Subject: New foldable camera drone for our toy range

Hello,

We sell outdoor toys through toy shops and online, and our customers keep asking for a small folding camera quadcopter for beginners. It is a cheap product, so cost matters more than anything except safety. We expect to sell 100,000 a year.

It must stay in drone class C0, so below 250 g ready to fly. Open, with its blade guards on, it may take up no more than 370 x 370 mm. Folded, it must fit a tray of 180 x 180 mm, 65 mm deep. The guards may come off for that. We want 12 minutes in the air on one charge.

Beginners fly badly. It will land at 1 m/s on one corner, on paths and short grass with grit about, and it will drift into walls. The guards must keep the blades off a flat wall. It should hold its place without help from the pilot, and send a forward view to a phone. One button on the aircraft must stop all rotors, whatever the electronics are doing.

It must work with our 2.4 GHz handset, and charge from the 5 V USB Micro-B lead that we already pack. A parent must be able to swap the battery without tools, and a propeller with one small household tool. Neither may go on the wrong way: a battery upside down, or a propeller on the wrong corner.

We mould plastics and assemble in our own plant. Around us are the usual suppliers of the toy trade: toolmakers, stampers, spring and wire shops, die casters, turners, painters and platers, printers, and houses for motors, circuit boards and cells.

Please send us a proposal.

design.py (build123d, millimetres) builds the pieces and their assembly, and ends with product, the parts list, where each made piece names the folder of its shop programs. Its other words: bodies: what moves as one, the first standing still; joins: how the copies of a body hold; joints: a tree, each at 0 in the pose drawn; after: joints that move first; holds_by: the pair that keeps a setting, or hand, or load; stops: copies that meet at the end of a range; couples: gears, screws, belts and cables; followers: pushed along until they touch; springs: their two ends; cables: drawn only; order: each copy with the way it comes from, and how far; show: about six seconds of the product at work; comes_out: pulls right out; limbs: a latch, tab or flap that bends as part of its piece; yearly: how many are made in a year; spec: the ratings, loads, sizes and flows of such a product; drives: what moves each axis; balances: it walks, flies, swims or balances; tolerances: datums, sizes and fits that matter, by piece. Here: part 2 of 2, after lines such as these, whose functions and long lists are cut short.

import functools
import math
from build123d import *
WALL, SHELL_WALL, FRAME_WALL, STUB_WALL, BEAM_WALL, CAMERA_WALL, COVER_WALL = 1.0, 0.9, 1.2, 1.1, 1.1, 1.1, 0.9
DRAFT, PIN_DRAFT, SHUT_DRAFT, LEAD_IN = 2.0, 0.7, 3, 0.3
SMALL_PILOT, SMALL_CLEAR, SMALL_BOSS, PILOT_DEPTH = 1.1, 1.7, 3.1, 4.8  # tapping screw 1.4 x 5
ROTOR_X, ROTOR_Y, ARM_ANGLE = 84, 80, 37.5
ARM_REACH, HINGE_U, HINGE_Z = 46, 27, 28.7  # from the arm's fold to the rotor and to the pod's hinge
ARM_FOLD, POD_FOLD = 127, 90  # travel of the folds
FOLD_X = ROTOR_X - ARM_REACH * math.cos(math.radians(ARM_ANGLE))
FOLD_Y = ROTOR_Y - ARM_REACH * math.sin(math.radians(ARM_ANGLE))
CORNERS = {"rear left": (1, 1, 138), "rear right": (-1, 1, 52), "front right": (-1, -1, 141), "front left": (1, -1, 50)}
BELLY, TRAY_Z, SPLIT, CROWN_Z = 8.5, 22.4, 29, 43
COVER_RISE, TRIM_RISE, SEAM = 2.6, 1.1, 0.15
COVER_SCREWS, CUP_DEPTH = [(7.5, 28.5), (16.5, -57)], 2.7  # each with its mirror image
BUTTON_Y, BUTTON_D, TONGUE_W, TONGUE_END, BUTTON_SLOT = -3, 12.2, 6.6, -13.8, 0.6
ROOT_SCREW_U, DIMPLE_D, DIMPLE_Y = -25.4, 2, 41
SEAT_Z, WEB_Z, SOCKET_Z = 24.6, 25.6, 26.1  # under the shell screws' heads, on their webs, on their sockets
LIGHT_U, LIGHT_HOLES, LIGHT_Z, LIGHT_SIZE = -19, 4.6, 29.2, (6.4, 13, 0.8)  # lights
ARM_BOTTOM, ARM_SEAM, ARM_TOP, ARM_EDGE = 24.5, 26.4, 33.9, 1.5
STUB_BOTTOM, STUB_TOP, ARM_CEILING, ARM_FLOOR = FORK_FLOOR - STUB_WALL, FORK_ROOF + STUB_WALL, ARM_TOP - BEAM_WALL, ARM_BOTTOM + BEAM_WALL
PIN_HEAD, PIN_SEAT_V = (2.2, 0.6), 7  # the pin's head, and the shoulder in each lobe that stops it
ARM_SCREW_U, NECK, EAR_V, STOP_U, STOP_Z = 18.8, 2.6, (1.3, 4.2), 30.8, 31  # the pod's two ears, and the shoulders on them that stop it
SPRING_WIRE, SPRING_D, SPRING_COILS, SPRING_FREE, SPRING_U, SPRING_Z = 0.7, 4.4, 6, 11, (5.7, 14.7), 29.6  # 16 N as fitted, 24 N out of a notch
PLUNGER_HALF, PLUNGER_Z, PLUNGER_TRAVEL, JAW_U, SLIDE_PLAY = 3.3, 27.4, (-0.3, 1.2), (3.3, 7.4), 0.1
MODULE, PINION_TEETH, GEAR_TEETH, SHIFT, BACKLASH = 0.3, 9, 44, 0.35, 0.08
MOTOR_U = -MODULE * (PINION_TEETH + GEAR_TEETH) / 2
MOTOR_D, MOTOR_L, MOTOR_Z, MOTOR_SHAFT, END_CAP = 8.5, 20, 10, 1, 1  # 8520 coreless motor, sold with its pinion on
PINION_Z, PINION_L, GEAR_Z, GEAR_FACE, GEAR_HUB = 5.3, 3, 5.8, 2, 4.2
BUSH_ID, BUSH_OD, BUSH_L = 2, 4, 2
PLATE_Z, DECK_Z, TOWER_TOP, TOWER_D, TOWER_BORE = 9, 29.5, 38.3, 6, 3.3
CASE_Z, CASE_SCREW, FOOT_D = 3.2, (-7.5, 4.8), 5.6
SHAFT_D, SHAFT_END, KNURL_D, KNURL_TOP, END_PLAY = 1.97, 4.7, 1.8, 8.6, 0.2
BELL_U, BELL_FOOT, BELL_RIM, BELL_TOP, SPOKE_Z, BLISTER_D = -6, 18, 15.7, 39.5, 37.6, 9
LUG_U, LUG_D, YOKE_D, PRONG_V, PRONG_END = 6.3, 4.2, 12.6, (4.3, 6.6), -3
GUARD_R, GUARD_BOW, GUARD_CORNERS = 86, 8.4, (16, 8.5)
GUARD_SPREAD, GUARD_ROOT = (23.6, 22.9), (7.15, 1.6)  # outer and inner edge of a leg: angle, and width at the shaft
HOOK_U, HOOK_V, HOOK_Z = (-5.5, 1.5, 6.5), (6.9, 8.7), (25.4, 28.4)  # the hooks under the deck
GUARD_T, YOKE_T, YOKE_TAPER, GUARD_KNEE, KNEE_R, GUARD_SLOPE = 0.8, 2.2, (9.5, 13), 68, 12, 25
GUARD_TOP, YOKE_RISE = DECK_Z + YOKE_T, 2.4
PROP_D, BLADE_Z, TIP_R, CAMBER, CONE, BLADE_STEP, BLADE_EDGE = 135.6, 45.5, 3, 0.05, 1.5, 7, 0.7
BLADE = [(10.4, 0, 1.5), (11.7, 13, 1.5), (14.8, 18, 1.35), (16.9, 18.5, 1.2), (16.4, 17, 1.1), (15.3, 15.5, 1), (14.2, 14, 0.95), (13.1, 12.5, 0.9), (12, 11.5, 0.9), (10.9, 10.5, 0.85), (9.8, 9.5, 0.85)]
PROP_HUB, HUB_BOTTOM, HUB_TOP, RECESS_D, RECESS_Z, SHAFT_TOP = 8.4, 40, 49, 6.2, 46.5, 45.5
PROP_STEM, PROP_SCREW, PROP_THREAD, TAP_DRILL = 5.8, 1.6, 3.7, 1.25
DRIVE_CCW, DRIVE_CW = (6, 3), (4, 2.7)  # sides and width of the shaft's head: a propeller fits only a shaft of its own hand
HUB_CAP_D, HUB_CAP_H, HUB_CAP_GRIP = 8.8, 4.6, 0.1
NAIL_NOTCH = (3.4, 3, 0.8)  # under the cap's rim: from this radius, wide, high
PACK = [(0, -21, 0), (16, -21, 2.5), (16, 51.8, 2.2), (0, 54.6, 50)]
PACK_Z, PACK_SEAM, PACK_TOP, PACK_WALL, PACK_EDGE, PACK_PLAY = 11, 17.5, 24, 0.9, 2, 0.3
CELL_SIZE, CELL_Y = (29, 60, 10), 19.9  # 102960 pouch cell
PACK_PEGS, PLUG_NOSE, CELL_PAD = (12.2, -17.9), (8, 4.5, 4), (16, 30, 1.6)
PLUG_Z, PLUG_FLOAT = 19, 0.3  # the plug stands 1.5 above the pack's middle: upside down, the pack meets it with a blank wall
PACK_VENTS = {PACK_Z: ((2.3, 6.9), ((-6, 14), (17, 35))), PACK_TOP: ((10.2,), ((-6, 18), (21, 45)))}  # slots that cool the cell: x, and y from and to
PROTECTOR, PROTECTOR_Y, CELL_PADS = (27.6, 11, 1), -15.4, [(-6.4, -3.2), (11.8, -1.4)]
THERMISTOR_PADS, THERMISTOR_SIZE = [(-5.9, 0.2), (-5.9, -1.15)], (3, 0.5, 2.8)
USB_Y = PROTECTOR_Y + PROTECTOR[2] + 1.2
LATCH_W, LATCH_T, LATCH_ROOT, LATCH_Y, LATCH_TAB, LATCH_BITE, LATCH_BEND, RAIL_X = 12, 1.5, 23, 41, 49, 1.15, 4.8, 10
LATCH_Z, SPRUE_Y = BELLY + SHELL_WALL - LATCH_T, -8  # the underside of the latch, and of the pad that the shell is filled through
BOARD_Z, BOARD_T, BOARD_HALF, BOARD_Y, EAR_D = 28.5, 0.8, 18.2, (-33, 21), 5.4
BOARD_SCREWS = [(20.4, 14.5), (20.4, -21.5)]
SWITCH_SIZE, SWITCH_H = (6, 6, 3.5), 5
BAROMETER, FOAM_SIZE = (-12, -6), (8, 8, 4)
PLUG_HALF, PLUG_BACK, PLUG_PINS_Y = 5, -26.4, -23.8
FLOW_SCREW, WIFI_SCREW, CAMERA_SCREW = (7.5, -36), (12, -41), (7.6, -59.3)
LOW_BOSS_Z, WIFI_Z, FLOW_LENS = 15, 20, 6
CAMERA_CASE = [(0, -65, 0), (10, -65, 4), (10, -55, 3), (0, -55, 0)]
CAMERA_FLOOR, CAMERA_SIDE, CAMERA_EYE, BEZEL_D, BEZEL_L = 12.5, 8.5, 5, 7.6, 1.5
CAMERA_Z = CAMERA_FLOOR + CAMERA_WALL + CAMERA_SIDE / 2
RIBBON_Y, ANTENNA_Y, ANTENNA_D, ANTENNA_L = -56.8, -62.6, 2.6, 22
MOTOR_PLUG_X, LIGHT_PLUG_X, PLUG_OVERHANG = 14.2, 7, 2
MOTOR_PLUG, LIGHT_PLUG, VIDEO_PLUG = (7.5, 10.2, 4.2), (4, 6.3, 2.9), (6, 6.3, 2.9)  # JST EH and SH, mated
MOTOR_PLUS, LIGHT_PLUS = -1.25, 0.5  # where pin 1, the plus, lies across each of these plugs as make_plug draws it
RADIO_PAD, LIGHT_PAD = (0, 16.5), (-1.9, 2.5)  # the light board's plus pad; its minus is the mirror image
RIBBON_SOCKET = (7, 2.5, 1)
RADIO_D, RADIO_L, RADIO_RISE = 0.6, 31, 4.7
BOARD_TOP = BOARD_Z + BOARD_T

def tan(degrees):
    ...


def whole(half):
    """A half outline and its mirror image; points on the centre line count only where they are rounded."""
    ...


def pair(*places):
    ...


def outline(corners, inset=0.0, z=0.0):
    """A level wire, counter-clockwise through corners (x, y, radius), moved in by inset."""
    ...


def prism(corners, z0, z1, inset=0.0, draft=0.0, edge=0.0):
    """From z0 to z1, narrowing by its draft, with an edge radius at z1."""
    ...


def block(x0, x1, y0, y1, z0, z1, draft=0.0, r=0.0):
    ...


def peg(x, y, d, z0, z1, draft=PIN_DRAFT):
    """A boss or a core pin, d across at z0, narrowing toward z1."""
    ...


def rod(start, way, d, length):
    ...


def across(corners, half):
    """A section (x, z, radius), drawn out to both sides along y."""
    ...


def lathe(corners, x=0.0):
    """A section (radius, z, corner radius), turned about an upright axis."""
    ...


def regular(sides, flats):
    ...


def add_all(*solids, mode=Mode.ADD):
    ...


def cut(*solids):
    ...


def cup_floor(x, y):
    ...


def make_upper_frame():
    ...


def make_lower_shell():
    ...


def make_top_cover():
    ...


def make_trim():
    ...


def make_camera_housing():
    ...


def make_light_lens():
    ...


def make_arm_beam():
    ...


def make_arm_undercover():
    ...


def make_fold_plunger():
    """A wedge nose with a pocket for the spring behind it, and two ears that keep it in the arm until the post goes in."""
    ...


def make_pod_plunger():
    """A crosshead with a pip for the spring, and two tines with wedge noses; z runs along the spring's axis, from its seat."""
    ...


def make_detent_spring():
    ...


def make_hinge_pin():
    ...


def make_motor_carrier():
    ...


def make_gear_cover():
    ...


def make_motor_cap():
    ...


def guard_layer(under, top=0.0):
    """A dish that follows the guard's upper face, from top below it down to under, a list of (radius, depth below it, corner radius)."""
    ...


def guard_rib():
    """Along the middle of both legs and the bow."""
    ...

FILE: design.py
def make_guard():
    with BuildPart() as guard:
        with BuildSketch() as plan:
            for spread, root, reach, corner, mode in zip(GUARD_SPREAD, GUARD_ROOT, (GUARD_R, GUARD_R - GUARD_BOW), GUARD_CORNERS, (Mode.ADD, Mode.SUBTRACT)):
                with BuildSketch(mode=mode) as loop:
                    far = root + 100 * tan(spread)
                    Polygon((-root / tan(spread), 0), (100, -far), (100, far), align=None)
                    Circle(reach, mode=Mode.INTERSECT)
                    fillet([v for v in loop.vertices() if abs(v.Y) > 20], corner)
            Circle(YOKE_D / 2 - 0.1)
            with Locations((LUG_U, 0)):
                Circle(LUG_D / 2)
                Circle(SMALL_CLEAR / 2, mode=Mode.SUBTRACT)
            Circle(BLISTER_D / 2 + SEAM, mode=Mode.SUBTRACT)
            Rectangle(20, 2 * PRONG_V[0], align=(Align.MAX, Align.CENTER), mode=Mode.SUBTRACT)
            with Locations((BELL_U, 0)):
                Circle(BELL_FOOT / 2 + SEAM, mode=Mode.SUBTRACT)
            with Locations(*((PRONG_END, side * sum(PRONG_V) / 2) for side in (1, -1))):
                Rectangle(6.5, PRONG_V[1] - PRONG_V[0], align=(Align.MIN, Align.CENTER))
        extrude(amount=50)
        add(guard_layer([(0, YOKE_T, 0), (YOKE_TAPER[0], YOKE_T, 0), (YOKE_TAPER[1], GUARD_T, 0), (GUARD_KNEE, GUARD_T, KNEE_R), (GUARD_R + 6, GUARD_T, 0)]), mode=Mode.INTERSECT)
        add(guard_rib())
        # The prongs lie on the deck and two hooks under it, so that the carrier takes a knock from either side
        (tip, root, end), (low, high), top = HOOK_U, HOOK_Z, GUARD_TOP
        for side in (1, -1):
            inner, outer = (side * v for v in HOOK_V)
            cut(block(tip, root, side * PRONG_V[1], outer, DECK_Z, top))
            add_all(block(root, end, inner, outer, high, top), block(tip, end, inner, outer, high, low, DRAFT))
            cut(across([(tip, high - 0.5, 0), (tip + 1.2, high, 0), (tip, high, 0)], HOOK_V[1]))
        # The yoke and the screw's seat are raised over the cap's lug; they hold the guard down against a knock from below
        with BuildSketch(Plane.XY.offset(top)):
            Circle(YOKE_D / 2 - 0.1)
            with Locations((LUG_U, 0)):
                Circle(LUG_D / 2)
            add(plan.sketch, mode=Mode.INTERSECT)
            with Locations((root, 0)):
                Rectangle(10, 20, align=(Align.MAX, Align.CENTER), mode=Mode.SUBTRACT)
        extrude(amount=YOKE_RISE)
        cut(block(0, LUG_U + 3, -2.15, 2.15, DECK_Z, DECK_Z + WALL))
    return guard.part


# ======== Drive ========
def teeth(count, shift, thinner):
    """Involute outline, 20 degrees, with a tooth on +x."""
    pitch, angle = MODULE * count / 2, math.radians(20)
    base, tip, root = pitch * math.cos(angle), pitch + MODULE * (1 + shift), pitch - MODULE * (1.25 - shift)
    involute = lambda r: math.tan(math.acos(min(base / r, 1))) - math.acos(min(base / r, 1))
    half = lambda r: (MODULE * (math.pi / 2 + 2 * shift * math.tan(angle)) - thinner) / (2 * pitch) + involute(pitch) - involute(r)
    at = lambda r, a: (r * math.cos(a), r * math.sin(a), 0)
    radii, edges = (root, (root + tip) / 2, tip), []
    for k in range(count):
        middle, following = 2 * math.pi * k / count, 2 * math.pi * (k + 1) / count
        rising, falling = [at(r, middle - half(r)) for r in radii], [at(r, middle + half(r)) for r in reversed(radii)]
        edges += [Edge.make_three_point_arc(*rising), Edge.make_line(rising[2], falling[0]), Edge.make_three_point_arc(*falling), Edge.make_line(falling[2], at(root, following - half(root)))]
    return Face(Wire(edges))


def make_gear():
    with BuildPart() as gear:
        with BuildSketch(Plane.XY.offset(GEAR_Z)):
            add(teeth(GEAR_TEETH, -SHIFT, BACKLASH / 2))
        extrude(amount=GEAR_FACE)
        cut(peg(0, 0, 10, GEAR_Z, GEAR_Z + 0.5, 10), peg(0, 0, 10, GEAR_Z + GEAR_FACE, GEAR_Z + GEAR_FACE - 0.5, 10))
        add(peg(0, 0, GEAR_HUB, SHAFT_END, GEAR_Z + 1, 0))
        add(peg(0, 0, BUSH_OD - 0.2, GEAR_Z + 1, PLATE_Z - END_PLAY / 2, 0))  # passes the lift to the lower bush
        cut(peg(0, 0, KNURL_D - 0.08, SHAFT_END, PLATE_Z, 0), peg(0, 0, KNURL_D + 0.4, PLATE_Z - END_PLAY / 2, KNURL_TOP - 0.1, 31))
    return gear.part


def make_shaft(drive):
    shoulder = TOWER_TOP + END_PLAY / 2
    with BuildPart() as shaft:
        # The knurl under the gear is drawn plain, at its crests
        add(lathe([(0, SHAFT_END, 0), (KNURL_D / 2 - 0.2, SHAFT_END, 0), (KNURL_D / 2, SHAFT_END + 0.3, 0), (KNURL_D / 2, KNURL_TOP, 0),
                   (SHAFT_D / 2, KNURL_TOP + 0.3, 0), (SHAFT_D / 2, shoulder, 0), (0, shoulder, 0)]))
        add(prism(regular(*drive), shoulder, SHAFT_TOP))
        cut(peg(0, 0, PROP_SCREW, SHAFT_TOP, SHAFT_TOP - PROP_THREAD, 0), peg(0, 0, TAP_DRILL, SHAFT_TOP, SHAFT_TOP - PROP_THREAD - 0.6, 0))
    return shaft.part


def make_rotor_shaft():
    return make_shaft(DRIVE_CCW)


def make_rotor_shaft_cw():
    return make_shaft(DRIVE_CW)


def blade_rows():
    """Even stations from tip to tip; the leading edge of a counter-clockwise blade is the high one."""
    return [(-k * BLADE_STEP, chord, -pitch, t) for k, (chord, pitch, t) in reversed(list(enumerate(BLADE))) if k] + [(k * BLADE_STEP, *row) for k, row in enumerate(BLADE)]


def parabola(start, middle, end):
    return Edge.make_bezier(start, middle * 2 - (start + end) / 2, end)


def blade_line(row, margin, share):
    """Three points across a blade, at a share of its thickness from the camber line."""
    r, chord, pitch, t = row
    half, bow = chord / 2 + margin, CAMBER * chord * min(abs(r) / 12, 1)
    height = lambda y: BLADE_Z + abs(r) * tan(CONE) + y * tan(pitch) + bow * (0.5 - (2 * y / chord) ** 2) + share * (t - (t - BLADE_EDGE) * (2 * y / chord) ** 2)
    return [Vector(r, y, height(y)) for y in (-half, 0, half)]


@functools.cache
def under_blades():
    """All that lies below the blades' camber surface."""
    sections = []
    for row in blade_rows():
        line = blade_line(row, 2, 0)
        feet = [Vector(row[0], side * 14, HUB_BOTTOM - 4) for side in (1, -1)]
        sections.append(Wire([parabola(*line), *Wire.make_polygon([line[2], *feet, line[0]], close=False).edges()]))
    return Solid.make_loft(sections)


def make_propeller(drive):
    """Counter-clockwise, with a socket for that head."""
    sections = []
    for row in blade_rows():
        under, over = blade_line(row, 0.8, -0.5), blade_line(row, 0.8, 0.5)
        sections.append(Wire([parabola(*under), Edge.make_line(under[2], over[2]),
                              parabola(*over[::-1]), Edge.make_line(over[0], under[0])]))
    with BuildPart() as propeller:
        with BuildSketch(Plane.XY.offset(HUB_BOTTOM - 2)) as plan:
            with BuildLine():
                edges = [Spline(*((r, side * chord / 2) for r, chord, _, _ in blade_rows())) for side in (1, -1)]
                for end in (0, 1):
                    Line(edges[0] @ end, edges[1] @ end)
            make_face()
            Rectangle(PROP_D, 30, mode=Mode.INTERSECT)
            fillet(plan.vertices(), TIP_R)
        extrude(amount=15)
        add(Solid.make_loft(sections), mode=Mode.INTERSECT)
        add_all(peg(0, 0, PROP_HUB, HUB_TOP, BLADE_Z - 2, -PIN_DRAFT).cut(under_blades()).solid(), peg(0, 0, PROP_STEM, HUB_BOTTOM, BLADE_Z + 1, -DRAFT))
        cut(peg(0, 0, RECESS_D, RECESS_Z, HUB_TOP, 0), peg(0, 0, PROP_SCREW + 0.2, SHAFT_TOP, RECESS_Z, 0))
        cut(prism(regular(drive[0], drive[1] + 0.08), SHAFT_TOP, HUB_BOTTOM, draft=-PIN_DRAFT))
    return propeller.part


def make_propeller_ccw():
    return make_propeller(DRIVE_CCW)


def make_propeller_cw():
    with BuildPart() as propeller:
        add(make_propeller(DRIVE_CW))
        mirror(about=Plane.XZ, mode=Mode.REPLACE)
    return propeller.part


def nail_notches():
    start, wide, high = NAIL_NOTCH
    return [block(-wide / 2, wide / 2, side * start, side * HUB_CAP_D, HUB_TOP, HUB_TOP + high, 5) for side in (1, -1)]


def make_hub_cap():
    r, spigot = HUB_CAP_D / 2, (RECESS_D + HUB_CAP_GRIP) / 2
    with BuildPart() as cap:
        with BuildSketch(Plane.XZ):
            with BuildLine():
                Polyline((0, HUB_TOP + HUB_CAP_H), (0, HUB_TOP + HUB_CAP_H - 1.6), (spigot - 1.4, HUB_TOP + 1.6), (spigot - 1.1, RECESS_Z + 0.2), (spigot - 0.2, RECESS_Z + 0.2),
                         (spigot, RECESS_Z + 0.5), (spigot, HUB_TOP), (r, HUB_TOP))
                Spline((r, HUB_TOP), (0.7 * r, HUB_TOP + 0.6 * HUB_CAP_H), (0, HUB_TOP + HUB_CAP_H), tangents=[(-0.1, 1), (-1, 0.35)])
            make_face()
        revolve(axis=Axis.Z)
        cut(*nail_notches())
    return cap.part


# ======== Pack ========
def pack_skin(far, inset=0.0):
    return prism(whole(PACK), PACK_SEAM, far - math.copysign(inset, far - PACK_SEAM), inset, 1, PACK_EDGE - inset)


def pack_openings(far):
    """Notches in the seam: for the plug in front, and for the charging socket at the side."""
    way, front, half = math.copysign(1, far - PACK_SEAM), PACK[0][1], PLUG_NOSE[0] / 2 + 2 * PLUG_FLOAT
    return [block(-half, half, front - 1, front + 1.5, PACK_SEAM, PLUG_Z + way * (PLUG_NOSE[2] / 2 + 2 * PLUG_FLOAT), 3),
            block(-17.5, -14, USB_Y - 1.6, USB_Y + 1.6, PACK_SEAM, PACK_SEAM + way * 4, 3)]


def make_pack_half(far):
    way = math.copysign(1, far - PACK_SEAM)
    with BuildPart() as half:
        add(pack_skin(far))
        cut(pack_skin(far, PACK_WALL))
        cut(*pack_openings(far))
        cut(*(block(side * (x - 1.5), side * (x + 1.5), *span, far, far - way * PACK_WALL, r=1) for x in PACK_VENTS[far][0] for span in PACK_VENTS[far][1] for side in (1, -1)))
        add_all(*(peg(x, y, 3, PACK_SEAM, far - way * 0.6, -PIN_DRAFT) for x, y in pair(PACK_PEGS)))
        # A slot for the protection board's edge, and a wall between its socket and the cell
        root, front, back = far - way * PACK_WALL / 2, PROTECTOR_Y - 0.05, PROTECTOR_Y + PROTECTOR[2] + 0.05
        add_all(*(block(-9, 9, y, y + thick, root, far - way * (PACK_WALL + 0.8), 3) for y, thick in ((front, -1.1), (back, 1.1))))
        add(block(-PACK[1][0] + 2, -9, USB_Y + 1.6, USB_Y + 2.8, root, PACK_SEAM + way * 0.2, PIN_DRAFT))
        if way > 0:
            add_all(*(peg(x, y, 1.1, PACK_SEAM, PACK_SEAM - 2) for x, y in pair(PACK_PEGS)))
        else:
            cut(*(peg(x, y, 1.2, PACK_SEAM, PACK_SEAM - 4) for x, y in pair(PACK_PEGS)))
            low, back = PACK_Z - SEAM - LATCH_BITE, LATCH_Y - SEAM
            ridge = [(back - 3.8, PACK_Z, 0), (back - 1.2, low, 0), (back, low, 0), (back, PACK_Z + 0.3, 0), (back - 3.8, PACK_Z + 0.3, 0)]
            add(across(ridge, LATCH_W / 2 - 0.5).rotate(Axis.Z, 90))
            add_all(*(block(-9, 9, y, y + 1, PACK_Z + 0.3, PACK_Z - 0.5, 15) for y in (LATCH_TAB - 0.4, LATCH_TAB + 1.4)))  # grip
    return half.part


def make_pack_tray():
    return make_pack_half(PACK_Z)


def make_pack_lid():
    return make_pack_half(PACK_TOP)


# ======== Boards and foam ========
def board_outline():
    """The flight board, with an ear for each screw."""
    half = [(0, BOARD_Y[0], 0), (BOARD_HALF, BOARD_Y[0], 1)]
    for x, y in sorted(BOARD_SCREWS, key=lambda place: place[1]):
        r = EAR_D / 2
        half += [(BOARD_HALF, y - r, 1), (x + r, y - r, r), (x + r, y + r, r), (BOARD_HALF, y + r, 1)]
    return outline(whole(half + [(BOARD_HALF, BOARD_Y[1], 1), (0, BOARD_Y[1], 0)]))


def plain_outline(size):
    long, wide, _ = size
    return outline([(-long / 2, -wide / 2, 1), (long / 2, -wide / 2, 1), (long / 2, wide / 2, 1), (-long / 2, wide / 2, 1)])


def make_bare_board(edge, thickness, holes=()):
    with BuildPart() as board:
        with BuildSketch():
            add(Face(edge))
            for hole in holes:
                with Locations(hole):
                    Circle(SMALL_CLEAR / 2, mode=Mode.SUBTRACT)
        extrude(amount=thickness)
    return board.part


def make_flight_board():
    return make_bare_board(board_outline(), BOARD_T, pair(*BOARD_SCREWS))


def make_light_board():
    return make_bare_board(plain_outline(LIGHT_SIZE), LIGHT_SIZE[2], [(0, LIGHT_HOLES), (0, -LIGHT_HOLES)])


def make_protection_board():
    return make_bare_board(plain_outline(PROTECTOR), PROTECTOR[2])


def make_sensor_foam():
    with BuildPart() as foam:
        with BuildSketch():
            RectangleRounded(*FOAM_SIZE[:2], 1)
        extrude(amount=FOAM_SIZE[2])
    return foam.part


def make_cell_pad():
    with BuildPart() as pad:
        with BuildSketch():
            RectangleRounded(*CELL_PAD[:2], 1)
        extrude(amount=CELL_PAD[2])
    return pad.part


# ======== Bought parts ========
def make_screw(d, length, head, high, point):
    """Pan head, cross recess."""
    with BuildPart() as screw:
        add(lathe([(0, -length, 0), (point[0] / 2, -length, 0), (d / 2, point[1] - length, 0), (d / 2, 0, 0), (head / 2, 0, 0), (head / 2, high, high / 2), (0, high, 0)]))
        with BuildSketch(Plane.XY.offset(high)):
            Rectangle(0.55 * head, 0.13 * head)
            Rectangle(0.13 * head, 0.55 * head)
        extrude(amount=-0.6 * high, mode=Mode.SUBTRACT)
    return screw.part


def make_bush():
    with BuildPart() as bush:
        Cylinder(BUSH_OD / 2, BUSH_L, align=(Align.CENTER, Align.CENTER, Align.MIN))
        chamfer(bush.edges().filter_by(GeomType.CIRCLE), 0.2)
        Hole(BUSH_ID / 2)
    return bush.part


def make_motor():
    with BuildPart() as can:
        add(peg(0, 0, MOTOR_D, MOTOR_Z, MOTOR_Z + MOTOR_L - END_CAP, 0))
        fillet(can.edges().filter_by(GeomType.CIRCLE).sort_by(Axis.Z)[0], 0.4)
        cut(peg(0, 0, MOTOR_SHAFT + 0.04, MOTOR_Z, MOTOR_Z + MOTOR_L - 2 * END_CAP, 0))
    return can.part


def make_motor_end_cap():
    with BuildPart() as cap:
        add(peg(0, 0, MOTOR_D, MOTOR_Z + MOTOR_L - END_CAP, MOTOR_Z + MOTOR_L, 0))
    return cap.part


def make_motor_shaft():
    with BuildPart() as shaft:
        add(peg(0, 0, MOTOR_SHAFT, PINION_Z, MOTOR_Z + MOTOR_L - 2 * END_CAP - 0.05, 0))
    return shaft.part


def make_pinion():
    with BuildPart() as pinion:
        with BuildSketch(Plane.XY.offset(PINION_Z)):
            add(teeth(PINION_TEETH, SHIFT, BACKLASH / 2))
            Circle(MOTOR_SHAFT / 2, mode=Mode.SUBTRACT)
        extrude(amount=PINION_L)
    return pinion.part


def make_thermistor():
    """A film that is taped to the cell's end."""
    with BuildPart() as thermistor:
        Box(*THERMISTOR_SIZE, align=(Align.CENTER, Align.MAX, Align.CENTER))
    return thermistor.part


def make_cell():
    with BuildPart() as cell:
        with Locations((0, CELL_Y, PACK_Z + PACK_WALL)):
            Box(*CELL_SIZE, align=(Align.CENTER, Align.CENTER, Align.MIN))
        fillet(cell.edges().filter_by(Axis.Y), 2)
    return cell.part


def make_pack_socket():
    """Stands under the protection board. Its sprung contacts follow the bay's plug through the pack's play."""
    (wide, deep, high), y = PLUG_NOSE, PROTECTOR_PLACE.position.Z - PLUG_Z
    with BuildPart() as socket:
        add(block(-wide / 2 - 1.1, wide / 2 + 1.1, y - high / 2 - 1.1, y + high / 2 + 1.1, 0, -deep))
        cut(block(-wide / 2 - PLUG_FLOAT, wide / 2 + PLUG_FLOAT, y - high / 2 - PLUG_FLOAT, y + high / 2 + PLUG_FLOAT, -1.1, -deep))
    return socket.part


def make_charging_socket():
    """USB Micro-B: its mouth is 6.9 x 1.85."""
    mouth, top = -PROTECTOR[0] / 2 - 1.2, PROTECTOR[2]
    with BuildPart() as socket:
        add(block(mouth, mouth + 5.2, -3.75, 3.75, top, top + 2.45))
        cut(block(mouth, mouth + 4, -3.45, 3.45, top + 0.3, top + 2.15))
        add(block(mouth + 0.8, mouth + 4, -2.5, 2.5, top + 1.25, top + 1.85))
    return socket.part


def make_radio_antenna():
    """A quarter wave of stiff wire, which lies along the tail."""
    x, y = RADIO_PAD
    with BuildPart() as wire:
        with BuildLine():
            FilletPolyline((x, y, BOARD_TOP), (x, y, BOARD_TOP + RADIO_RISE), (x, y + RADIO_L - RADIO_RISE, BOARD_TOP + RADIO_RISE), radius=2)
        with BuildSketch(Plane((x, y, BOARD_TOP))):
            Circle(RADIO_D / 2)
        sweep()
    return wire.part


def make_bay_plug():
    """Soldered under the flight board, and lifted out with it."""
    front, (wide, deep, high) = PACK[0][1] - 0.4, PLUG_NOSE
    with BuildPart() as plug:
        add(block(-PLUG_HALF, PLUG_HALF, PLUG_BACK, front, PLUG_Z - high / 2 - 0.5, BOARD_Z))
        chamfer(plug.faces().sort_by(Axis.Z)[0].edges(), LEAD_IN)
        add(block(-wide / 2, wide / 2, front, front + deep, PLUG_Z - high / 2, PLUG_Z + high / 2))
        chamfer(plug.faces().sort_by(Axis.Y)[-1].edges(), 0.6)
    return plug.part


def make_flow_sensor():
    x, y = FLOW_SCREW
    with BuildPart() as sensor:
        add(block(-x - 2, x + 2, y - 5, y + 5, LOW_BOSS_Z, LOW_BOSS_Z + 1, r=1))
        add_all(block(-4, 4, y - 4, y + 4, LOW_BOSS_Z - 3, LOW_BOSS_Z), peg(0, y, FLOW_LENS, LOW_BOSS_Z - 3, BELLY + 0.2, 0))
        cut(peg(0, y, 3, BELLY + 0.2, BELLY + 0.8, 40), *(peg(*place, SMALL_CLEAR, LOW_BOSS_Z, LOW_BOSS_Z + 1, 0) for place in pair(FLOW_SCREW)))
    return sensor.part


def make_wifi_board():
    x, y = WIFI_SCREW
    with BuildPart() as board:
        add(block(-x - 2, x + 2, y - 7, y + 7, WIFI_Z, WIFI_Z + 1, r=3))
        add(block(-8, 8, y - 2.5, y + 3.5, WIFI_Z + 1, WIFI_Z + 2.8, r=0.5))
        wide, deep, high = RIBBON_SOCKET  # on top, at both edges: for the camera's ribbon and the flow sensor's
        add_all(*(block(-wide / 2, wide / 2, y + end * 7, y + end * (7 - deep), WIFI_Z + 1, WIFI_Z + 1 + high) for end in (1, -1)))
        cut(*(peg(*place, SMALL_CLEAR, WIFI_Z, WIFI_Z + 1, 0) for place in pair(WIFI_SCREW)))
    return board.part


def make_antenna():
    with BuildPart() as antenna:
        add(rod((-ANTENNA_L / 2, ANTENNA_Y, TRAY_Z + SHELL_WALL + ANTENNA_D / 2), (1, 0, 0), ANTENNA_D, ANTENNA_L))
        fillet(antenna.edges().filter_by(GeomType.CIRCLE), 0.6)
    return antenna.part


def make_camera():
    front, back, half = CAMERA_CASE[0][1] + CAMERA_WALL + 0.3, CAMERA_CASE[-1][1] - CAMERA_WALL - 0.4, CAMERA_SIDE / 2
    with BuildPart() as camera:
        add(block(-half, half, back - 4.5, back, CAMERA_Z - half, CAMERA_Z + half))
        add(rod((0, back - 4.5, CAMERA_Z), (0, -1, 0), 6.5, back - 4.5 - front))
        cut(rod((0, front, CAMERA_Z), (0, 1, 0), 2.5, 0.4))
    return camera.part


def make_switch():
    with BuildPart() as switch:
        Box(*SWITCH_SIZE, align=(Align.CENTER, Align.CENTER, Align.MIN))
        cut(peg(0, 0, 3.6, SWITCH_SIZE[2], SWITCH_SIZE[2] - 1.3, 0))
    return switch.part


def make_switch_plunger():
    with BuildPart() as plunger:
        add(peg(0, 0, 3.5, SWITCH_SIZE[2] - 1, SWITCH_H, 0))
    return plunger.part


def make_plug(size):
    """A board socket with its keyed plug in it; the leads leave toward +y."""
    wide, long, high = size
    with BuildPart() as plug:
        add(block(-wide / 2, wide / 2, PLUG_OVERHANG - long, 0, 0, high))
        add(block(0.4 - wide / 2, wide / 2 - 0.4, 0, PLUG_OVERHANG, 0.3, high - 0.6))
        add(block(-0.4, 0.4, 0, PLUG_OVERHANG, high - 0.6, high))
    return plug.part


# ======== Places ========
HANDS = [sx * sy for sx, sy, _ in CORNERS.values()]  # 1: the rotor turns counter-clockwise and the arm folds clockwise
HEADINGS = [math.degrees(math.atan2(sy * tan(ARM_ANGLE), sx)) for sx, sy, _ in CORNERS.values()]
ARMS = [Location((sx * FOLD_X, sy * FOLD_Y, 0), heading) for (sx, sy, _), heading in zip(CORNERS.values(), HEADINGS)]
PODS = [arm * Pos(ARM_REACH, 0, 0) for arm in ARMS]
ROTORS = [Location((sx * ROTOR_X, sy * ROTOR_Y, 0), angle) for sx, sy, angle in CORNERS.values()]
MOTORS = [pod * Pos(MOTOR_U, 0, 0) for pod in PODS]
BOARD_ENDS = [Location((0, BOARD_Y[sy > 0], BOARD_TOP), 90 - 90 * sy) for _, sy, _ in CORNERS.values()]
PROTECTOR_PLACE = Pos(0, PROTECTOR_Y, PACK_Z + PACK_WALL + PROTECTOR[1] / 2) * Rot(-90, 0, 0)
CELL_END, THERMISTOR_Z = CELL_Y - CELL_SIZE[1] / 2, PROTECTOR_PLACE.position.Z - sum(y for _, y in THERMISTOR_PADS) / 2
UP, OUTWARD = Rot(180, 0, 0), Rot(0, 90, 0)  # a screw that is driven from below, or a board that faces down; an axis along the arm
LIGHT_TOP = LIGHT_Z + LIGHT_SIZE[2]
LIGHT_PLACE = Pos(LIGHT_U, 0, LIGHT_TOP) * UP

if __name__ == "__main__":
    small_screw, shell_screw = make_screw(1.4, 5, 2.7, 1.16, (0.3, 1.12)), make_screw(1.7, 5, 3.2, 1.41, (0.3, 1.36))
    propeller_screw, guard_screw = make_screw(PROP_SCREW, 4, 3.2, 1.3, (1.2, 0.19)), make_screw(1.4, 8, 2.7, 1.16, (0.3, 1.12))
    beam, undercover, spring, pin = make_arm_beam(), make_arm_undercover(), make_detent_spring(), make_hinge_pin()
    fold_plunger, pod_plunger, shaft_cw = make_fold_plunger(), make_pod_plunger(), make_rotor_shaft_cw()
    carrier, gear_cover, cap, guard, bush = make_motor_carrier(), make_gear_cover(), make_motor_cap(), make_guard(), make_bush()
    motor, end_cap, motor_shaft, pinion = make_motor(), make_motor_end_cap(), make_motor_shaft(), make_pinion()
    gear, shaft, ccw, cw = make_gear(), make_rotor_shaft(), make_propeller_ccw(), make_propeller_cw()
    lens, light, motor_plug, light_plug = make_light_lens(), make_light_board(), make_plug(MOTOR_PLUG), make_plug(LIGHT_PLUG)
    assembly = Compound(children=[
        Location() * make_lower_shell(),  # Lower shell-1
        Location() * make_upper_frame(),  # Upper frame-1
        Location() * make_top_cover(),  # Top cover-1
        Location() * make_trim(),  # Trim-1
        *[Pos(x, y, cup_floor(x, y) - FRAME_WALL) * UP * small_screw for x, y in pair(*COVER_SCREWS)],  # Cover screw
        *[arm * Pos(u, 0, SEAT_Z) * UP * shell_screw for u in (0, ROOT_SCREW_U) for arm in ARMS],  # Shell screw
        *[arm * beam for arm in ARMS],  # Arm beam
        *[arm * undercover for arm in ARMS],  # Arm undercover
        *[arm * fold_plunger for arm in ARMS],  # Fold plunger
        *[arm * Pos(SPRING_U[0], 0, SPRING_Z) * OUTWARD * spring for arm in ARMS],  # Detent spring
        *[arm * Pos(SPRING_U[1], 0, SPRING_Z) * OUTWARD * pod_plunger for arm in ARMS],  # Pod plunger
        *[arm * Pos(ARM_SCREW_U, 0, ARM_BOTTOM) * UP * small_screw for arm in ARMS],  # Arm screw
        *[arm * Pos(HINGE_U, PIN_SEAT_V, HINGE_Z) * Rot(90, 0, 0) * pin for arm in ARMS],  # Hinge pin
        *[pod * carrier for pod in PODS],  # Motor carrier
        *[pod * Pos(0, 0, z) * bush for z in (PLATE_Z, TOWER_TOP - BUSH_L) for pod in PODS],  # Bush
        *[place * motor for place in MOTORS[0::2]],  # Motor
        *[place * end_cap for place in MOTORS[0::2]],  # Motor end cap
        *[place * motor_shaft for place in MOTORS[0::2]],  # Motor shaft
        *[place * pinion for place in MOTORS[0::2]],  # Pinion
        *[place * motor for place in MOTORS[1::2]],  # Motor CW
        *[place * end_cap for place in MOTORS[1::2]],  # Motor end cap CW
        *[place * motor_shaft for place in MOTORS[1::2]],  # Motor shaft CW
        *[place * pinion for place in MOTORS[1::2]],  # Pinion CW
        *[pod * Rot(0, 0, 180 / GEAR_TEETH) * gear for pod in PODS],  # Gear
        *[pod * gear_cover for pod in PODS],  # Gear cover
        *[pod * Pos(CASE_SCREW[0], side * CASE_SCREW[1], CASE_Z) * UP * small_screw for side in (1, -1) for pod in PODS],  # Gear cover screw
        *[pod * cap for pod in PODS],  # Motor cap
        *[pod * guard for pod in PODS],  # Guard
        *[pod * Pos(LUG_U, 0, GUARD_TOP + YOKE_RISE) * guard_screw for pod in PODS],  # Guard screw

        *[rotor * shaft for rotor in ROTORS[0::2]],  # Rotor shaft
        *[rotor * shaft_cw for rotor in ROTORS[1::2]],  # Rotor shaft CW
        *[rotor * ccw for rotor in ROTORS[0::2]],  # Propeller CCW
        *[rotor * cw for rotor in ROTORS[1::2]],  # Propeller CW
        *[rotor * Pos(0, 0, RECESS_Z) * propeller_screw for rotor in ROTORS],  # Propeller screw
        ROTORS[3] * make_hub_cap(),  # Hub cap-1
        *[arm * Pos(LIGHT_U, 0, 0) * lens for arm in ARMS],  # Light lens
        *[arm * LIGHT_PLACE * light for arm in ARMS[:2]],  # Rear light board
        *[arm * LIGHT_PLACE * light for arm in ARMS[2:]],  # Front light board
        *[arm * Pos(LIGHT_U, -hand * LIGHT_HOLES, LIGHT_TOP) * small_screw for arm, hand in zip(ARMS, HANDS)],  # Light screw
        Pos(0, 0, BOARD_Z) * make_flight_board(),  # Flight board-1
        *[Pos(x, y, BOARD_TOP) * small_screw for x, y in pair(*BOARD_SCREWS)],  # Board screw
        Pos(*BAROMETER, BOARD_TOP) * make_sensor_foam(),  # Sensor foam-1
        Pos(0, BUTTON_Y, BOARD_TOP) * make_switch(),  # Power switch-1
        Pos(0, BUTTON_Y, BOARD_TOP) * make_switch_plunger(),  # Switch plunger-1
        *[end * Pos(hand * MOTOR_PLUG_X, 0, 0) * motor_plug for end, hand in zip(BOARD_ENDS, HANDS)],  # Motor plug
        *[end * Pos(hand * LIGHT_PLUG_X, 0, 0) * light_plug for end, hand in zip(BOARD_ENDS, HANDS)],  # Light plug
        BOARD_ENDS[2] * make_plug(VIDEO_PLUG),  # Video plug-1
        Location() * make_radio_antenna(),  # Radio antenna-1
        Location() * make_camera_housing(),  # Camera housing-1
        Location() * make_camera(),  # Camera-1
        *[Pos(x, y, TRAY_Z + SHELL_WALL) * small_screw for x, y in pair(CAMERA_SCREW)],  # Camera screw
        Location() * make_flow_sensor(),  # Flow sensor-1
        Location() * make_wifi_board(),  # Wi-Fi board-1
        Location() * make_antenna(),  # Wi-Fi antenna-1
        Location() * make_bay_plug(),  # Bay plug-1
        *[Pos(x, y, z + 1) * small_screw for place, z in ((FLOW_SCREW, LOW_BOSS_Z), (WIFI_SCREW, WIFI_Z)) for x, y in pair(place)],  # Module screw
        Location() * make_pack_tray(),  # Pack tray-1
        Location() * make_pack_lid(),  # Pack lid-1
        Location() * make_cell(),  # Cell-1
        Pos(THERMISTOR_PADS[0][0], CELL_END, THERMISTOR_Z) * make_thermistor(),  # Thermistor-1
        Pos(0, CELL_Y, PACK_Z + PACK_WALL + CELL_SIZE[2]) * make_cell_pad(),  # Cell pad-1
        PROTECTOR_PLACE * make_protection_board(),  # Protection board-1
        PROTECTOR_PLACE * make_pack_socket(),  # Pack socket-1
        PROTECTOR_PLACE * make_charging_socket(),  # Charging socket-1
    ])


# ======== The product ========
X, Y, Z, DOWN = [1, 0, 0], [0, 1, 0], [0, 0, 1], [0, 0, -1]


def point(place, *local):
    return [round(v, 3) for v in (place * Pos(*local)).position]


def way(place, *local):
    return [round(v, 5) for v in ((place * Pos(*local)).position - place.position).normalized()]


def copies(name, *numbers):
    return [f"{name}-{n}" for n in numbers]


def put(names, source, travel):
    return {"put": [names] if isinstance(names, str) else names, "from": source, "travel": travel}


def moulded(name, material, finish, **more):
    return {name: {"folder": name.lower().replace(" ", "_"), "material": material, "finish": finish, **more}}


def lead(d, colour, *through):
    return {"d": d, "finish": f"{colour} plastic", "through": list(through)}


def motor_parts(suffix, turning):
    """The motor is sold with its pinion and leads on. 14,300 rpm a volt and 0.5 ohm: 1.9 A at the rated torque, 2.6 A at the peak."""
    name = f"coreless brushed DC motor 8520, {turning}, 3.7 V 7 W, with 9-tooth pinion"
    parts = {"Motor": ("steel", "nickel", 4.7), "Motor end cap": ("PA6", BLACK, 0.1), "Motor shaft": ("steel", "steel", 0.2), "Pinion": ("brass", "brass", 0.13)}
    return {part + suffix: {"bought": name, "material": material, "finish": finish, "grams": grams} for part, (material, finish, grams) in parts.items()}


BLACK, SILVER = "#1c1c1e plastic", "silver paint"
SWITCH_NAME = "tactile switch 6 x 6 x 5, 12 V 50 mA"
PROPELLERS = ["Propeller CCW-1", "Propeller CW-1", "Propeller CCW-2", "Propeller CW-2"]
LIGHTS = copies("Rear light board", 1, 2) + copies("Front light board", 1, 2)
bodies, folded = {"frame": ["Lower shell-1"]}, {}
joints, stops, couples, followers, springs, drives, joins, cables, arm_groups = ([] for _ in range(9))

for k, (corner, (sx, sy, angle)) in enumerate(CORNERS.items()):
    n, hand, arm, pod, end = k + 1, HANDS[k], ARMS[k], PODS[k], BOARD_ENDS[k]
    own = lambda *names: [f"{name}-{n}" for name in names]
    handed = lambda *names: [f"{name}{' CW' * (hand < 0)}-{k // 2 + 1}" for name in names]
    ARM, POD, ROTOR, MOTOR, FOLD_NOSE, POD_NOSE = (f"{corner} {link}" for link in ("arm", "pod", "rotor", "motor", "fold plunger", "pod plunger"))
    FOLD, HINGE = f"{corner} fold", f"{corner} pod hinge"
    bodies[ARM] = own("Arm beam", "Arm undercover", "Detent spring", "Arm screw", "Hinge pin")
    bodies[FOLD_NOSE], bodies[POD_NOSE] = own("Fold plunger"), own("Pod plunger")
    bodies[POD] = own("Motor carrier", "Gear cover", "Motor cap", "Guard", "Guard screw") + handed("Motor", "Motor end cap") + copies("Bush", n, n + 4) + copies("Gear cover screw", n, n + 4)
    bodies[ROTOR] = handed("Rotor shaft") + own("Gear", "Propeller screw") + [PROPELLERS[k]] + ["Hub cap-1"] * (n == 4)
    bodies[MOTOR] = handed("Motor shaft", "Pinion")
    folded[corner] = round(hand * (HEADINGS[k] - angle) % 180)  # the blades turned along the arm
    seats = [point(arm, u, 0, SPRING_Z) for u in SPRING_U]
    # With the guards on, the pods go down before the arms fold. To pack it flat the guards are unscrewed and the pods stay up:
    # rear arms at 127 degrees, front arms at 100, blades along the body. It then stands on its feet, 155 x 153 x 54.
    joints += [
        {"name": FOLD, "type": "hinge", "on": "frame", "moves": ARM, "at": point(arm, 0, 0, SPLIT), "axis": [0, 0, -hand], "range": [0, ARM_FOLD],
         "after": {HINGE: POD_FOLD, ROTOR: folded[corner]}, "holds_by": [f"Fold plunger-{n}", "Upper frame-1"], "lifted": True},
        {"name": HINGE, "type": "hinge", "on": ARM, "moves": POD, "at": point(arm, HINGE_U, 0, HINGE_Z), "axis": way(arm, *Y), "range": [0, POD_FOLD],
         "holds_by": own("Pod plunger", "Motor carrier"), "lifted": True},
        {"name": FOLD_NOSE, "type": "slide", "on": ARM, "moves": FOLD_NOSE, "at": seats[0], "axis": way(arm, *X), "range": list(PLUNGER_TRAVEL)},
        {"name": POD_NOSE, "type": "slide", "on": ARM, "moves": POD_NOSE, "at": seats[1], "axis": way(arm, -1, 0, 0), "range": list(PLUNGER_TRAVEL)},
        {"name": ROTOR, "type": "hinge", "on": POD, "moves": ROTOR, "at": point(pod, 0, 0, TOWER_TOP), "axis": [0, 0, hand]},
        {"name": MOTOR, "type": "hinge", "on": POD, "moves": MOTOR, "at": point(pod, MOTOR_U, 0, MOTOR_Z), "axis": [0, 0, hand]}]
    stops += [{"joint": FOLD, "at": at, "between": [f"Arm beam-{n}", "Upper frame-1"]} for at in (0, ARM_FOLD)]
    stops += [{"joint": HINGE, "at": 0, "between": own("Motor carrier", "Arm beam")}, {"joint": HINGE, "at": POD_FOLD, "between": own("Motor carrier", "Arm undercover")}]
    followers += [{"joint": FOLD_NOSE, "between": [f"Fold plunger-{n}", "Upper frame-1"], "toward": -1}, {"joint": POD_NOSE, "between": own("Pod plunger", "Motor carrier"), "toward": -1}]
    springs.append({"copy": f"Detent spring-{n}", "from": [FOLD_NOSE, seats[0]], "to": [POD_NOSE, seats[1]]})
    couples.append({"follows": MOTOR, "drive": ROTOR, "ratio": -GEAR_TEETH / PINION_TEETH, "between": handed("Pinion") + own("Gear")})
    # Hover takes 3.6 mN m at 5200 rpm. The rated torque gives 6100 rpm and 0.53 N; the peak, at full throttle, 7000 rpm and 0.7 N.
    drives.append({"joint": ROTOR, "by": handed("Motor", "Motor shaft"), "rated": 0.005, "peak": 0.007, "speed": 7000 * 6})
    # Each plug is drawn as one piece with its socket; only the socket is soldered, and the plug pulls out
    joins += [[*own("Hinge pin", "Arm beam"), "press"], [*handed("Motor"), *own("Motor carrier"), "press"], [*own("Gear"), *handed("Rotor shaft"), "press"],
              *([bush, f"Motor carrier-{n}", "press"] for bush in copies("Bush", n, n + 4)), *([plug, "Flight board-1", "solder"] for plug in own("Motor plug", "Light plug"))]
    # The detent goes into the beam squeezed, and stays there between the jaws and the pads
    arm_groups += [
        {"group": MOTOR, "steps": [{"put": handed("Motor", "Motor end cap", "Motor shaft", "Pinion")}]},
        {"group": f"{corner} detent", "steps": [{"put": own("Pod plunger")}, put(own("Detent spring"), way(arm, -1, 0, 0), 5), put(own("Fold plunger"), way(arm, -1, 0, 0), 6)]},
        {"group": f"{corner} beam", "steps": [{"put": own("Arm beam")}, put(f"@{corner} detent", DOWN, 10)]},
        {"group": ARM, "steps": [{"put": own("Motor carrier")}, put(f"Bush-{n}", DOWN, 10), put(f"Bush-{n + 4}", Z, 6), put(f"@{MOTOR}", Z, 36), put(handed("Rotor shaft"), Z, 38),
                                 put(own("Gear"), DOWN, 10), put(own("Gear cover"), DOWN, 10), put(copies("Gear cover screw", n, n + 4), DOWN, 10),
                                 put(f"@{corner} beam", way(arm, -1, 0, 0), 15), put(own("Hinge pin"), way(arm, *Y), 18), put(own("Arm undercover"), DOWN, 10), put(own("Arm screw"), DOWN, 10),
                                 put(own("Motor cap"), Z, 18), put(own("Guard"), way(arm, *X), 15), put(own("Guard screw"), Z, 18)]}]
    # Motor leads: between the pod's ears, over the pin, along the arm's floor under the detent, round the post and through the stub to their plug.
    # Their bow over the pin pays out the 3 mm that the pod's fold takes, and a loop in the body the 8 mm that the arm's takes.
    # The plus lead (white on a counter-clockwise motor, red on a clockwise one) goes to pin 1.
    on = lambda body, u, v, z, *heading: [body, point(arm, u, hand * v, z), way(arm, heading[0], hand * heading[1], heading[2])]
    at_plug = lambda x, out, z, *heading: ["frame", point(end, hand * x, PLUG_OVERHANG + out, z), way(end, hand * heading[0], heading[1], heading[2])]
    root = 15.5 if sy > 0 else 4
    for pole, colour in zip((1, -1), ("white", "black") if hand > 0 else ("red", "blue")):
        pin_x = MOTOR_PLUG_X + hand * pole * MOTOR_PLUS
        apart = math.copysign(0.42, MOTOR_PLUG_X - pin_x)
        low, high = ARM_FLOOR + 0.6, 31.6 + apart
        cables.append(lead(0.8, colour, on(POD, 37.6, 0.75 + apart, MOTOR_Z + MOTOR_L, 0, 0, 1), on(POD, 35, 0.75, 32 + apart, -1, 0, 0), on(ARM, HINGE_U, 0.75, 31.8 + apart, -1, 0, 0),
                           on(ARM, 23 - apart, 0.95, 29, -0.35, 0.1, -1), on(ARM, ARM_SCREW_U, 2.52 + apart, low, -1, 0, 0), on(ARM, 13, 1.7 + apart, low, -1, -0.05, 0), on(ARM, 6.5, 1.6 + apart, low, -1, 0.05, 0),
                           on("frame", 0, 2.9 + apart, 27, -1, 0.15, 0), on("frame", -6, 3.9 + apart, 27.05, -1, 0.1, 0), on("frame", -16, 4.2, high, -1, 0, 0), on("frame", ROOT_SCREW_U, 4.2, high, -1, 0, 0),
                           at_plug(18.5, root + 1, high - BOARD_TOP, -1, 0.7, 0), at_plug(13.5, root + 7, high - BOARD_TOP, -1, 0.2, 0), at_plug(10, root + 3, high - BOARD_TOP, 0.1, -1, 0), at_plug(pin_x, 0, 2.2, 0, -1, 0)))
    # Light leads: up from the light board, past the root screw, to their plug. Red joins the board's plus pad to pin 1.
    for pole, colour in ((1, "red"), (-1, "black")):
        u, v, _ = point(LIGHT_PLACE, LIGHT_PAD[0], pole * LIGHT_PAD[1], 0)
        v, pin_x = hand * v, LIGHT_PLUG_X + hand * pole * LIGHT_PLUS
        side = math.copysign(1, v)
        cables.append(lead(0.5, colour, on("frame", u, v, LIGHT_TOP, 0, 0, 1), on("frame", ROOT_SCREW_U + 1.5, v, 33, -1, 0, 0), on("frame", ROOT_SCREW_U - 2, v, 33.1, -1, 0, 0),
                           at_plug(16, (1.5 if sy < 0 else 9) + 2 * side, 5.6 if sy < 0 else 4, -1, 0.3 if sy < 0 else 0, 0), at_plug(pin_x + 3, 5 + side, 3.6, -1, -0.4, -0.4), at_plug(pin_x, 0, 1.3, 0, -1, 0)))

# Supply: one rail of 3.7 V, 4 to 6 A in hover and 11 A at full throttle, from the cell (18 A lasting) through the 15 A fuse and the 20 A cut-off on its protection board,
# the pack's socket and the 15 A bay plug, whose legs are soldered into the flight board. Plus lies at -x in all of them.
# Charging: 5 V, 0.45 A, with the pack pulled out, from its USB socket through the charger on the protection board, which watches a thermistor on the cell.
# Motors: 2.6 A at the peak, each from that rail through a 3 A plug, two 26 AWG leads, a low-side MOSFET (Q1 to Q4, 25 V) and a 20 milliohm shunt.
# The processor reads each shunt, holds the current under 3 A by the pulse width, and switches a blocked motor off. They have no brake and no encoder.
# 3.0 V, 60 mA, from the regulator U5: processor, motion sensor, barometer and radio.
# The power button is the stop: it pulls the processor's reset, so its outputs float and the gates' pull-downs cut all four motors, whatever the firmware is doing.
# Each such reset changes between on and off; off, all chips sleep, on about 30 microamperes.
# Lights: 3.7 V, 4 x 10 mA, through Q5. Wi-Fi board: 3.7 V, 0.3 A, through Q6, and a serial line, both by the video plug; the camera and the flow sensor plug into it by ribbons.
wifi_y, wifi_top, antenna_z = WIFI_SCREW[1], WIFI_Z + 1, TRAY_Z + SHELL_WALL + ANTENNA_D / 2
for colour, pad in zip(("red", "black"), CELL_PADS):
    x, y, z = point(PROTECTOR_PLACE, *pad, PROTECTOR[2])
    cables.append(lead(1.8, colour, ["pack", [x, CELL_END, z], [0, -1, 0]], ["pack", [x, y, z], [0, -1, 0]]))
for pad in THERMISTOR_PADS:
    x, y, z = point(PROTECTOR_PLACE, *pad, PROTECTOR[2])
    cables.append(lead(0.4, "white", ["pack", [x, CELL_END - THERMISTOR_SIZE[1], z], [0, -1, 0]], ["pack", [x, y, z], [0, -1, 0]]))
for x, colour in ((1.5, "red"), (0.5, "yellow"), (-0.5, "white"), (-1.5, "black")):
    cables.append(lead(0.6, colour, ["frame", [x, BOARD_Y[0] - PLUG_OVERHANG, BOARD_TOP + 1.3], [0, -1, 0]], ["frame", [x, wifi_y - 1, 35], [0, -1, 0]], ["frame", [x, wifi_y - 5.5, 30], DOWN], ["frame", [x, wifi_y - 3.5, wifi_top], DOWN]))
# The two flat ribbons loop up past the Wi-Fi board's edges, and are plugged in from above once it is screwed down. They are drawn as round leads of their thickness
ribbon_z = wifi_top + RIBBON_SOCKET[2] / 2
cables += [
    lead(0.4, "orange", ["frame", [0, RIBBON_Y, CAMERA_Z + CAMERA_SIDE / 2], Z], ["frame", [0, RIBBON_Y, 26], Z], ["frame", [0, -54, 30], Y], ["frame", [0, -51.2, 25], DOWN], ["frame", [0, wifi_y - 7, ribbon_z], Y]),
    lead(0.4, "orange", ["frame", [0, wifi_y + 9, LOW_BOSS_Z + 1], Z], ["frame", [0, wifi_y + 12.6, 22], Z], ["frame", [0, wifi_y + 11.2, 26.5], [0, -1, 0]], ["frame", [0, wifi_y + 9.4, 24], DOWN],
         ["frame", [0, wifi_y + 7, ribbon_z], [0, -1, 0]]),
    lead(0.8, "grey", ["frame", [ANTENNA_L / 2, ANTENNA_Y, antenna_z], X], ["frame", [14.5, -58, 25.5], Y], ["frame", [10, -50, 26], [-0.6, 0.8, 0]], ["frame", [7, wifi_y - 5, wifi_top], DOWN])]

small_screws = ("Cover screw", "Arm screw", "Gear cover screw", "Light screw", "Board screw", "Camera screw", "Module screw")
all_of = lambda link, value, end="": {f"{corner} {link}": value for corner in CORNERS if corner.startswith(end)}
spun = 1440

product = {
    "name": "Foldable toy camera quadcopter",
    "yearly": 100000,
    "pieces": {
        **moulded("Lower shell", "ABS", BLACK), **moulded("Upper frame", "ABS", BLACK), **moulded("Top cover", "ABS", "#ececec plastic"), **moulded("Trim", "ABS", SILVER),
        **moulded("Arm beam", "ABS", BLACK), **moulded("Arm undercover", "ABS", BLACK), **moulded("Motor carrier", "ABS", BLACK), **moulded("Gear cover", "ABS", BLACK),
        **moulded("Motor cap", "ABS", SILVER), **moulded("Hub cap", "ABS", "chrome"), **moulded("Guard", "PP", "#2a2a2c plastic"),
        **moulded("Propeller CCW", "PP", "#2a2a2c plastic"), **moulded("Propeller CW", "PP", "#2a2a2c plastic"), **moulded("Gear", "acetal (POM)", "white plastic"),
        **moulded("Camera housing", "ABS", BLACK), **moulded("Light lens", "PC", "clear"), **moulded("Pack tray", "ABS", BLACK), **moulded("Pack lid", "ABS", BLACK),
        **moulded("Fold plunger", "acetal (POM)", BLACK), **moulded("Pod plunger", "acetal (POM)", BLACK),
        "Rotor shaft": {"folder": "rotor_shaft", "material": "stainless steel 304", "finish": "stainless steel"},
        "Rotor shaft CW": {"folder": "rotor_shaft_cw", "material": "stainless steel 304", "finish": "stainless steel"},
        "Hinge pin": {"folder": "hinge_pin", "material": "stainless steel 304", "finish": "stainless steel"},
        "Detent spring": {"folder": "detent_spring", "material": "spring steel", "finish": "zinc steel"},
        "Flight board": {"folder": "flight_board", "material": "FR4", "finish": "green"},
        "Protection board": {"folder": "protection_board", "material": "FR4", "finish": "green"},
        "Front light board": {"folder": "front_light_board", "material": "FR4", "finish": "green"},
        "Rear light board": {"folder": "rear_light_board", "material": "FR4", "finish": "green"},
        "Sensor foam": {"folder": "sensor_foam", "material": "foam", "finish": "black foam"},  # open-celled; it gives over the barometer and is drawn flat
        "Cell pad": {"folder": "cell_pad", "material": "foam", "finish": "black foam"},
        **{name: {"bought": "TAPPING 1.4x5"} for name in small_screws},
        "Guard screw": {"bought": "TAPPING 1.4x8"},
        "Shell screw": {"bought": "TAPPING 1.7x5"},
        "Propeller screw": {"bought": "ISO7045 M1.6x4"},  # bought with a nylon locking patch
        "Bush": {"bought": "oil-filled sintered bronze bush 2 x 4 x 2", "material": "sintered bronze", "finish": "bronze", "grams": 0.12},
        **motor_parts("", "counter-clockwise, white and black leads"), **motor_parts(" CW", "clockwise, red and blue leads"),
        "Thermistor": {"bought": "NTC film thermistor 10 k, with leads", "finish": "yellow plastic", "grams": 0.02},
        "Cell": {"bought": "high-rate lithium polymer battery cell 102960, 3.7 V 1.8 Ah, 10C, 25 milliohm", "finish": "aluminium", "grams": 35},
        "Pack socket": {"bought": "two-blade battery socket 15 A", "finish": BLACK, "grams": 0.3},
        "Charging socket": {"bought": "USB Micro-B socket, 5 V", "finish": "nickel", "grams": 0.2},
        "Radio antenna": {"bought": "2.4 GHz quarter-wave wire antenna", "finish": "grey plastic", "grams": 0.05},
        "Bay plug": {"bought": "two-blade battery plug 15 A, right-angle, for boards", "finish": BLACK, "grams": 0.9},
        "Camera": {"bought": "camera module 720p, 8.5 x 8.5, with ribbon", "finish": BLACK, "grams": 0.6},
        "Flow sensor": {"bought": "optical flow sensor module, with ribbon", "finish": BLACK, "grams": 0.7},
        "Wi-Fi board": {"bought": "Wi-Fi video module 3.7 V 1 W", "finish": "blue plastic", "grams": 1.5},
        "Wi-Fi antenna": {"bought": "2.4 GHz sleeve antenna with coaxial lead", "finish": BLACK, "grams": 0.3},
        "Power switch": {"bought": SWITCH_NAME, "finish": BLACK, "grams": 0.2},
        "Switch plunger": {"bought": SWITCH_NAME, "finish": BLACK, "grams": 0.03},
        "Motor plug": {"bought": "JST EH socket and plug, 2 pins, 3 A", "finish": "white plastic", "grams": 0.25},
        "Light plug": {"bought": "JST SH socket and plug, 2 pins, 1 A", "finish": "white plastic", "grams": 0.06},
        "Video plug": {"bought": "JST SH socket and plug, 4 pins, 1 A", "finish": "white plastic", "grams": 0.1},
    },
    "bodies": {**bodies, "pack": ["Pack tray-1", "Pack lid-1", "Cell-1", "Cell pad-1", "Thermistor-1", "Protection board-1", "Pack socket-1", "Charging socket-1"], "plunger": ["Switch plunger-1"]},
    "joins": joins + [
        ["Trim-1", "Upper frame-1", "glue"], ["Hub cap-1", PROPELLERS[3], "press"],
        ["Pack lid-1", "Pack tray-1", "weld"],  # by ultrasound; the rib that melts away is not drawn
        ["Protection board-1", "Pack tray-1", "glue"], ["Wi-Fi antenna-1", "Lower shell-1", "glue"], ["Camera-1", "Camera housing-1", "glue"],
        # These four are held by adhesive tape
        ["Cell-1", "Pack tray-1", "glue"], ["Cell pad-1", "Cell-1", "glue"], ["Thermistor-1", "Cell-1", "glue"], ["Sensor foam-1", "Flight board-1", "glue"],
        # Of the video plug too, only the socket is soldered
        *([part, "Flight board-1", "solder"] for part in ("Power switch-1", "Video plug-1", "Radio antenna-1", "Bay plug-1")),
        *([part, "Protection board-1", "solder"] for part in ("Pack socket-1", "Charging socket-1"))],
    "joints": joints + [
        # Going in, the pack's ridge bends the latch aside; to pull it out, the latch's tab is pulled down first, with about 3 N
        {"name": "pack", "type": "slide", "on": "frame", "moves": "pack", "at": [0, 0, PACK_SEAM], "axis": Y, "range": [0, 76], "comes_out": True,
         "after": {"latch": LATCH_BEND}, "holds_by": ["latch", "Pack tray-1"]},
        # A finger bends the cover's tongue down onto the plunger, and the switch's own dome returns it; here only the plunger moves
        {"name": "switch", "type": "slide", "on": "frame", "moves": "plunger", "at": [0, BUTTON_Y, BOARD_TOP + SWITCH_H], "axis": DOWN, "range": [0, 0.3], "holds_by": ["Switch plunger-1", "Power switch-1"]}],
    "limbs": [{"name": "latch", "of": "Lower shell-1", "box": [[-LATCH_W / 2 - 0.4, LATCH_ROOT, BELLY - 1], [LATCH_W / 2 + 0.4, LATCH_TAB + 1, PACK_Z + 1]],
               "at": [0, LATCH_ROOT, LATCH_Z + LATCH_T / 2], "axis": [-1, 0, 0], "range": [0, LATCH_BEND]}],
    "stops": stops + [{"joint": "pack", "at": 0, "between": ["Pack tray-1", "Lower shell-1"]}],
    "couples": couples,
    "followers": followers,
    "springs": springs,
    "drives": drives,
    "balances": True,
    "cables": cables,
    # The leads have no steps: each is laid before its cover goes on, and plugged in before the top closes the body
    "order": [
        {"put": ["Lower shell-1"]},
        put(copies("Light lens", 1, 2, 3, 4), Z, 12), put(LIGHTS, Z, 8), put(copies("Light screw", 1, 2, 3, 4), Z, 10),
        {"group": "camera", "steps": [{"put": ["Camera housing-1"]}, put("Camera-1", Z, 14)]},
        put("@camera", DOWN, 16), put(copies("Camera screw", 1, 2), Z, 14), put("Wi-Fi antenna-1", Z, 10),
        put("Flow sensor-1", Z, 25), put(copies("Module screw", 1, 2), Z, 25), put("Wi-Fi board-1", Z, 15), put(copies("Module screw", 3, 4), Z, 18),
        {"group": "board", "steps": [{"put": ["Flight board-1"]}, put(["Power switch-1", "Switch plunger-1"], Z, 8),
                                     put(copies("Motor plug", 1, 2, 3, 4) + copies("Light plug", 1, 2, 3, 4) + ["Video plug-1", "Radio antenna-1"], Z, 8), put("Bay plug-1", DOWN, 8), put("Sensor foam-1", Z, 8)]},
        put("@board", Z, 20), put(copies("Board screw", 1, 2, 3, 4), Z, 12),
        *arm_groups, *(put(f"@{corner} arm", Z, 35) for corner in CORNERS),
        {"group": "top", "steps": [{"put": ["Upper frame-1"]}, put("Trim-1", Z, 10), put("Top cover-1", Z, 14), put(copies("Cover screw", 1, 2, 3, 4), DOWN, 20)]},
        put("@top", Z, 25), put(copies("Shell screw", *range(1, 9)), DOWN, 25),
        put(PROPELLERS, Z, 10), put(copies("Propeller screw", 1, 2, 3, 4), Z, 10), put("Hub cap-1", Z, 8),
        {"group": "protector", "steps": [{"put": ["Protection board-1"]}, put("Charging socket-1", Y, 5), put("Pack socket-1", [0, -1, 0], 5)]},
        {"group": "cell", "steps": [{"put": ["Cell-1"]}, put("Thermistor-1", [0, -1, 0], 3), put("Cell pad-1", Z, 5)]},
        {"group": "pack", "steps": [{"put": ["Pack tray-1"]}, put("@protector", Z, 12), put("@cell", Z, 12), put("Pack lid-1", Z, 12)]},
        put("@pack", Y, 80)],
    "show": [
        {"move": {"switch": 0.3}, "seconds": 0.2}, {"move": {"switch": 0}, "light": True, "seconds": 0.2},
        {"move": {f"{corner} rotor": spun + turn for corner, turn in folded.items()}, "seconds": 2.6, "steady": True},
        {"move": all_of("pod hinge", POD_FOLD), "seconds": 0.7},
        *({"move": all_of("fold", angle, end), "seconds": 0.6} for end, angle in (("rear", ARM_FOLD), ("front", ARM_FOLD), ("front", 0), ("rear", 0))),
        {"move": all_of("pod hinge", 0), "seconds": 0.6}],
    "tolerances": {"Motor carrier": {"datums": [[4, 0, PLATE_Z], [BUSH_OD / 2 - 0.03, 0, PLATE_Z + 1]], "features": [{"at": [MOTOR_U, 0, MOTOR_Z + 1.5], "position": 0.13}]}},
    "spec": {"grams": 137, "size": [330, 304, None], "volts": 3.7, "watts": 22, "run_hours": 0.2, "rpm": 7000, "use": "toy, outdoor",
             "loads": [{"on": propeller, "newtons": 0.7, "way": Z} for propeller in PROPELLERS]  # full thrust
             + [{"on": "Gear cover-1", "newtons": 10, "way": Z, "at": point(PODS[0], 0, 0, 0)}]},  # a foot, in a landing at 1 m/s
}
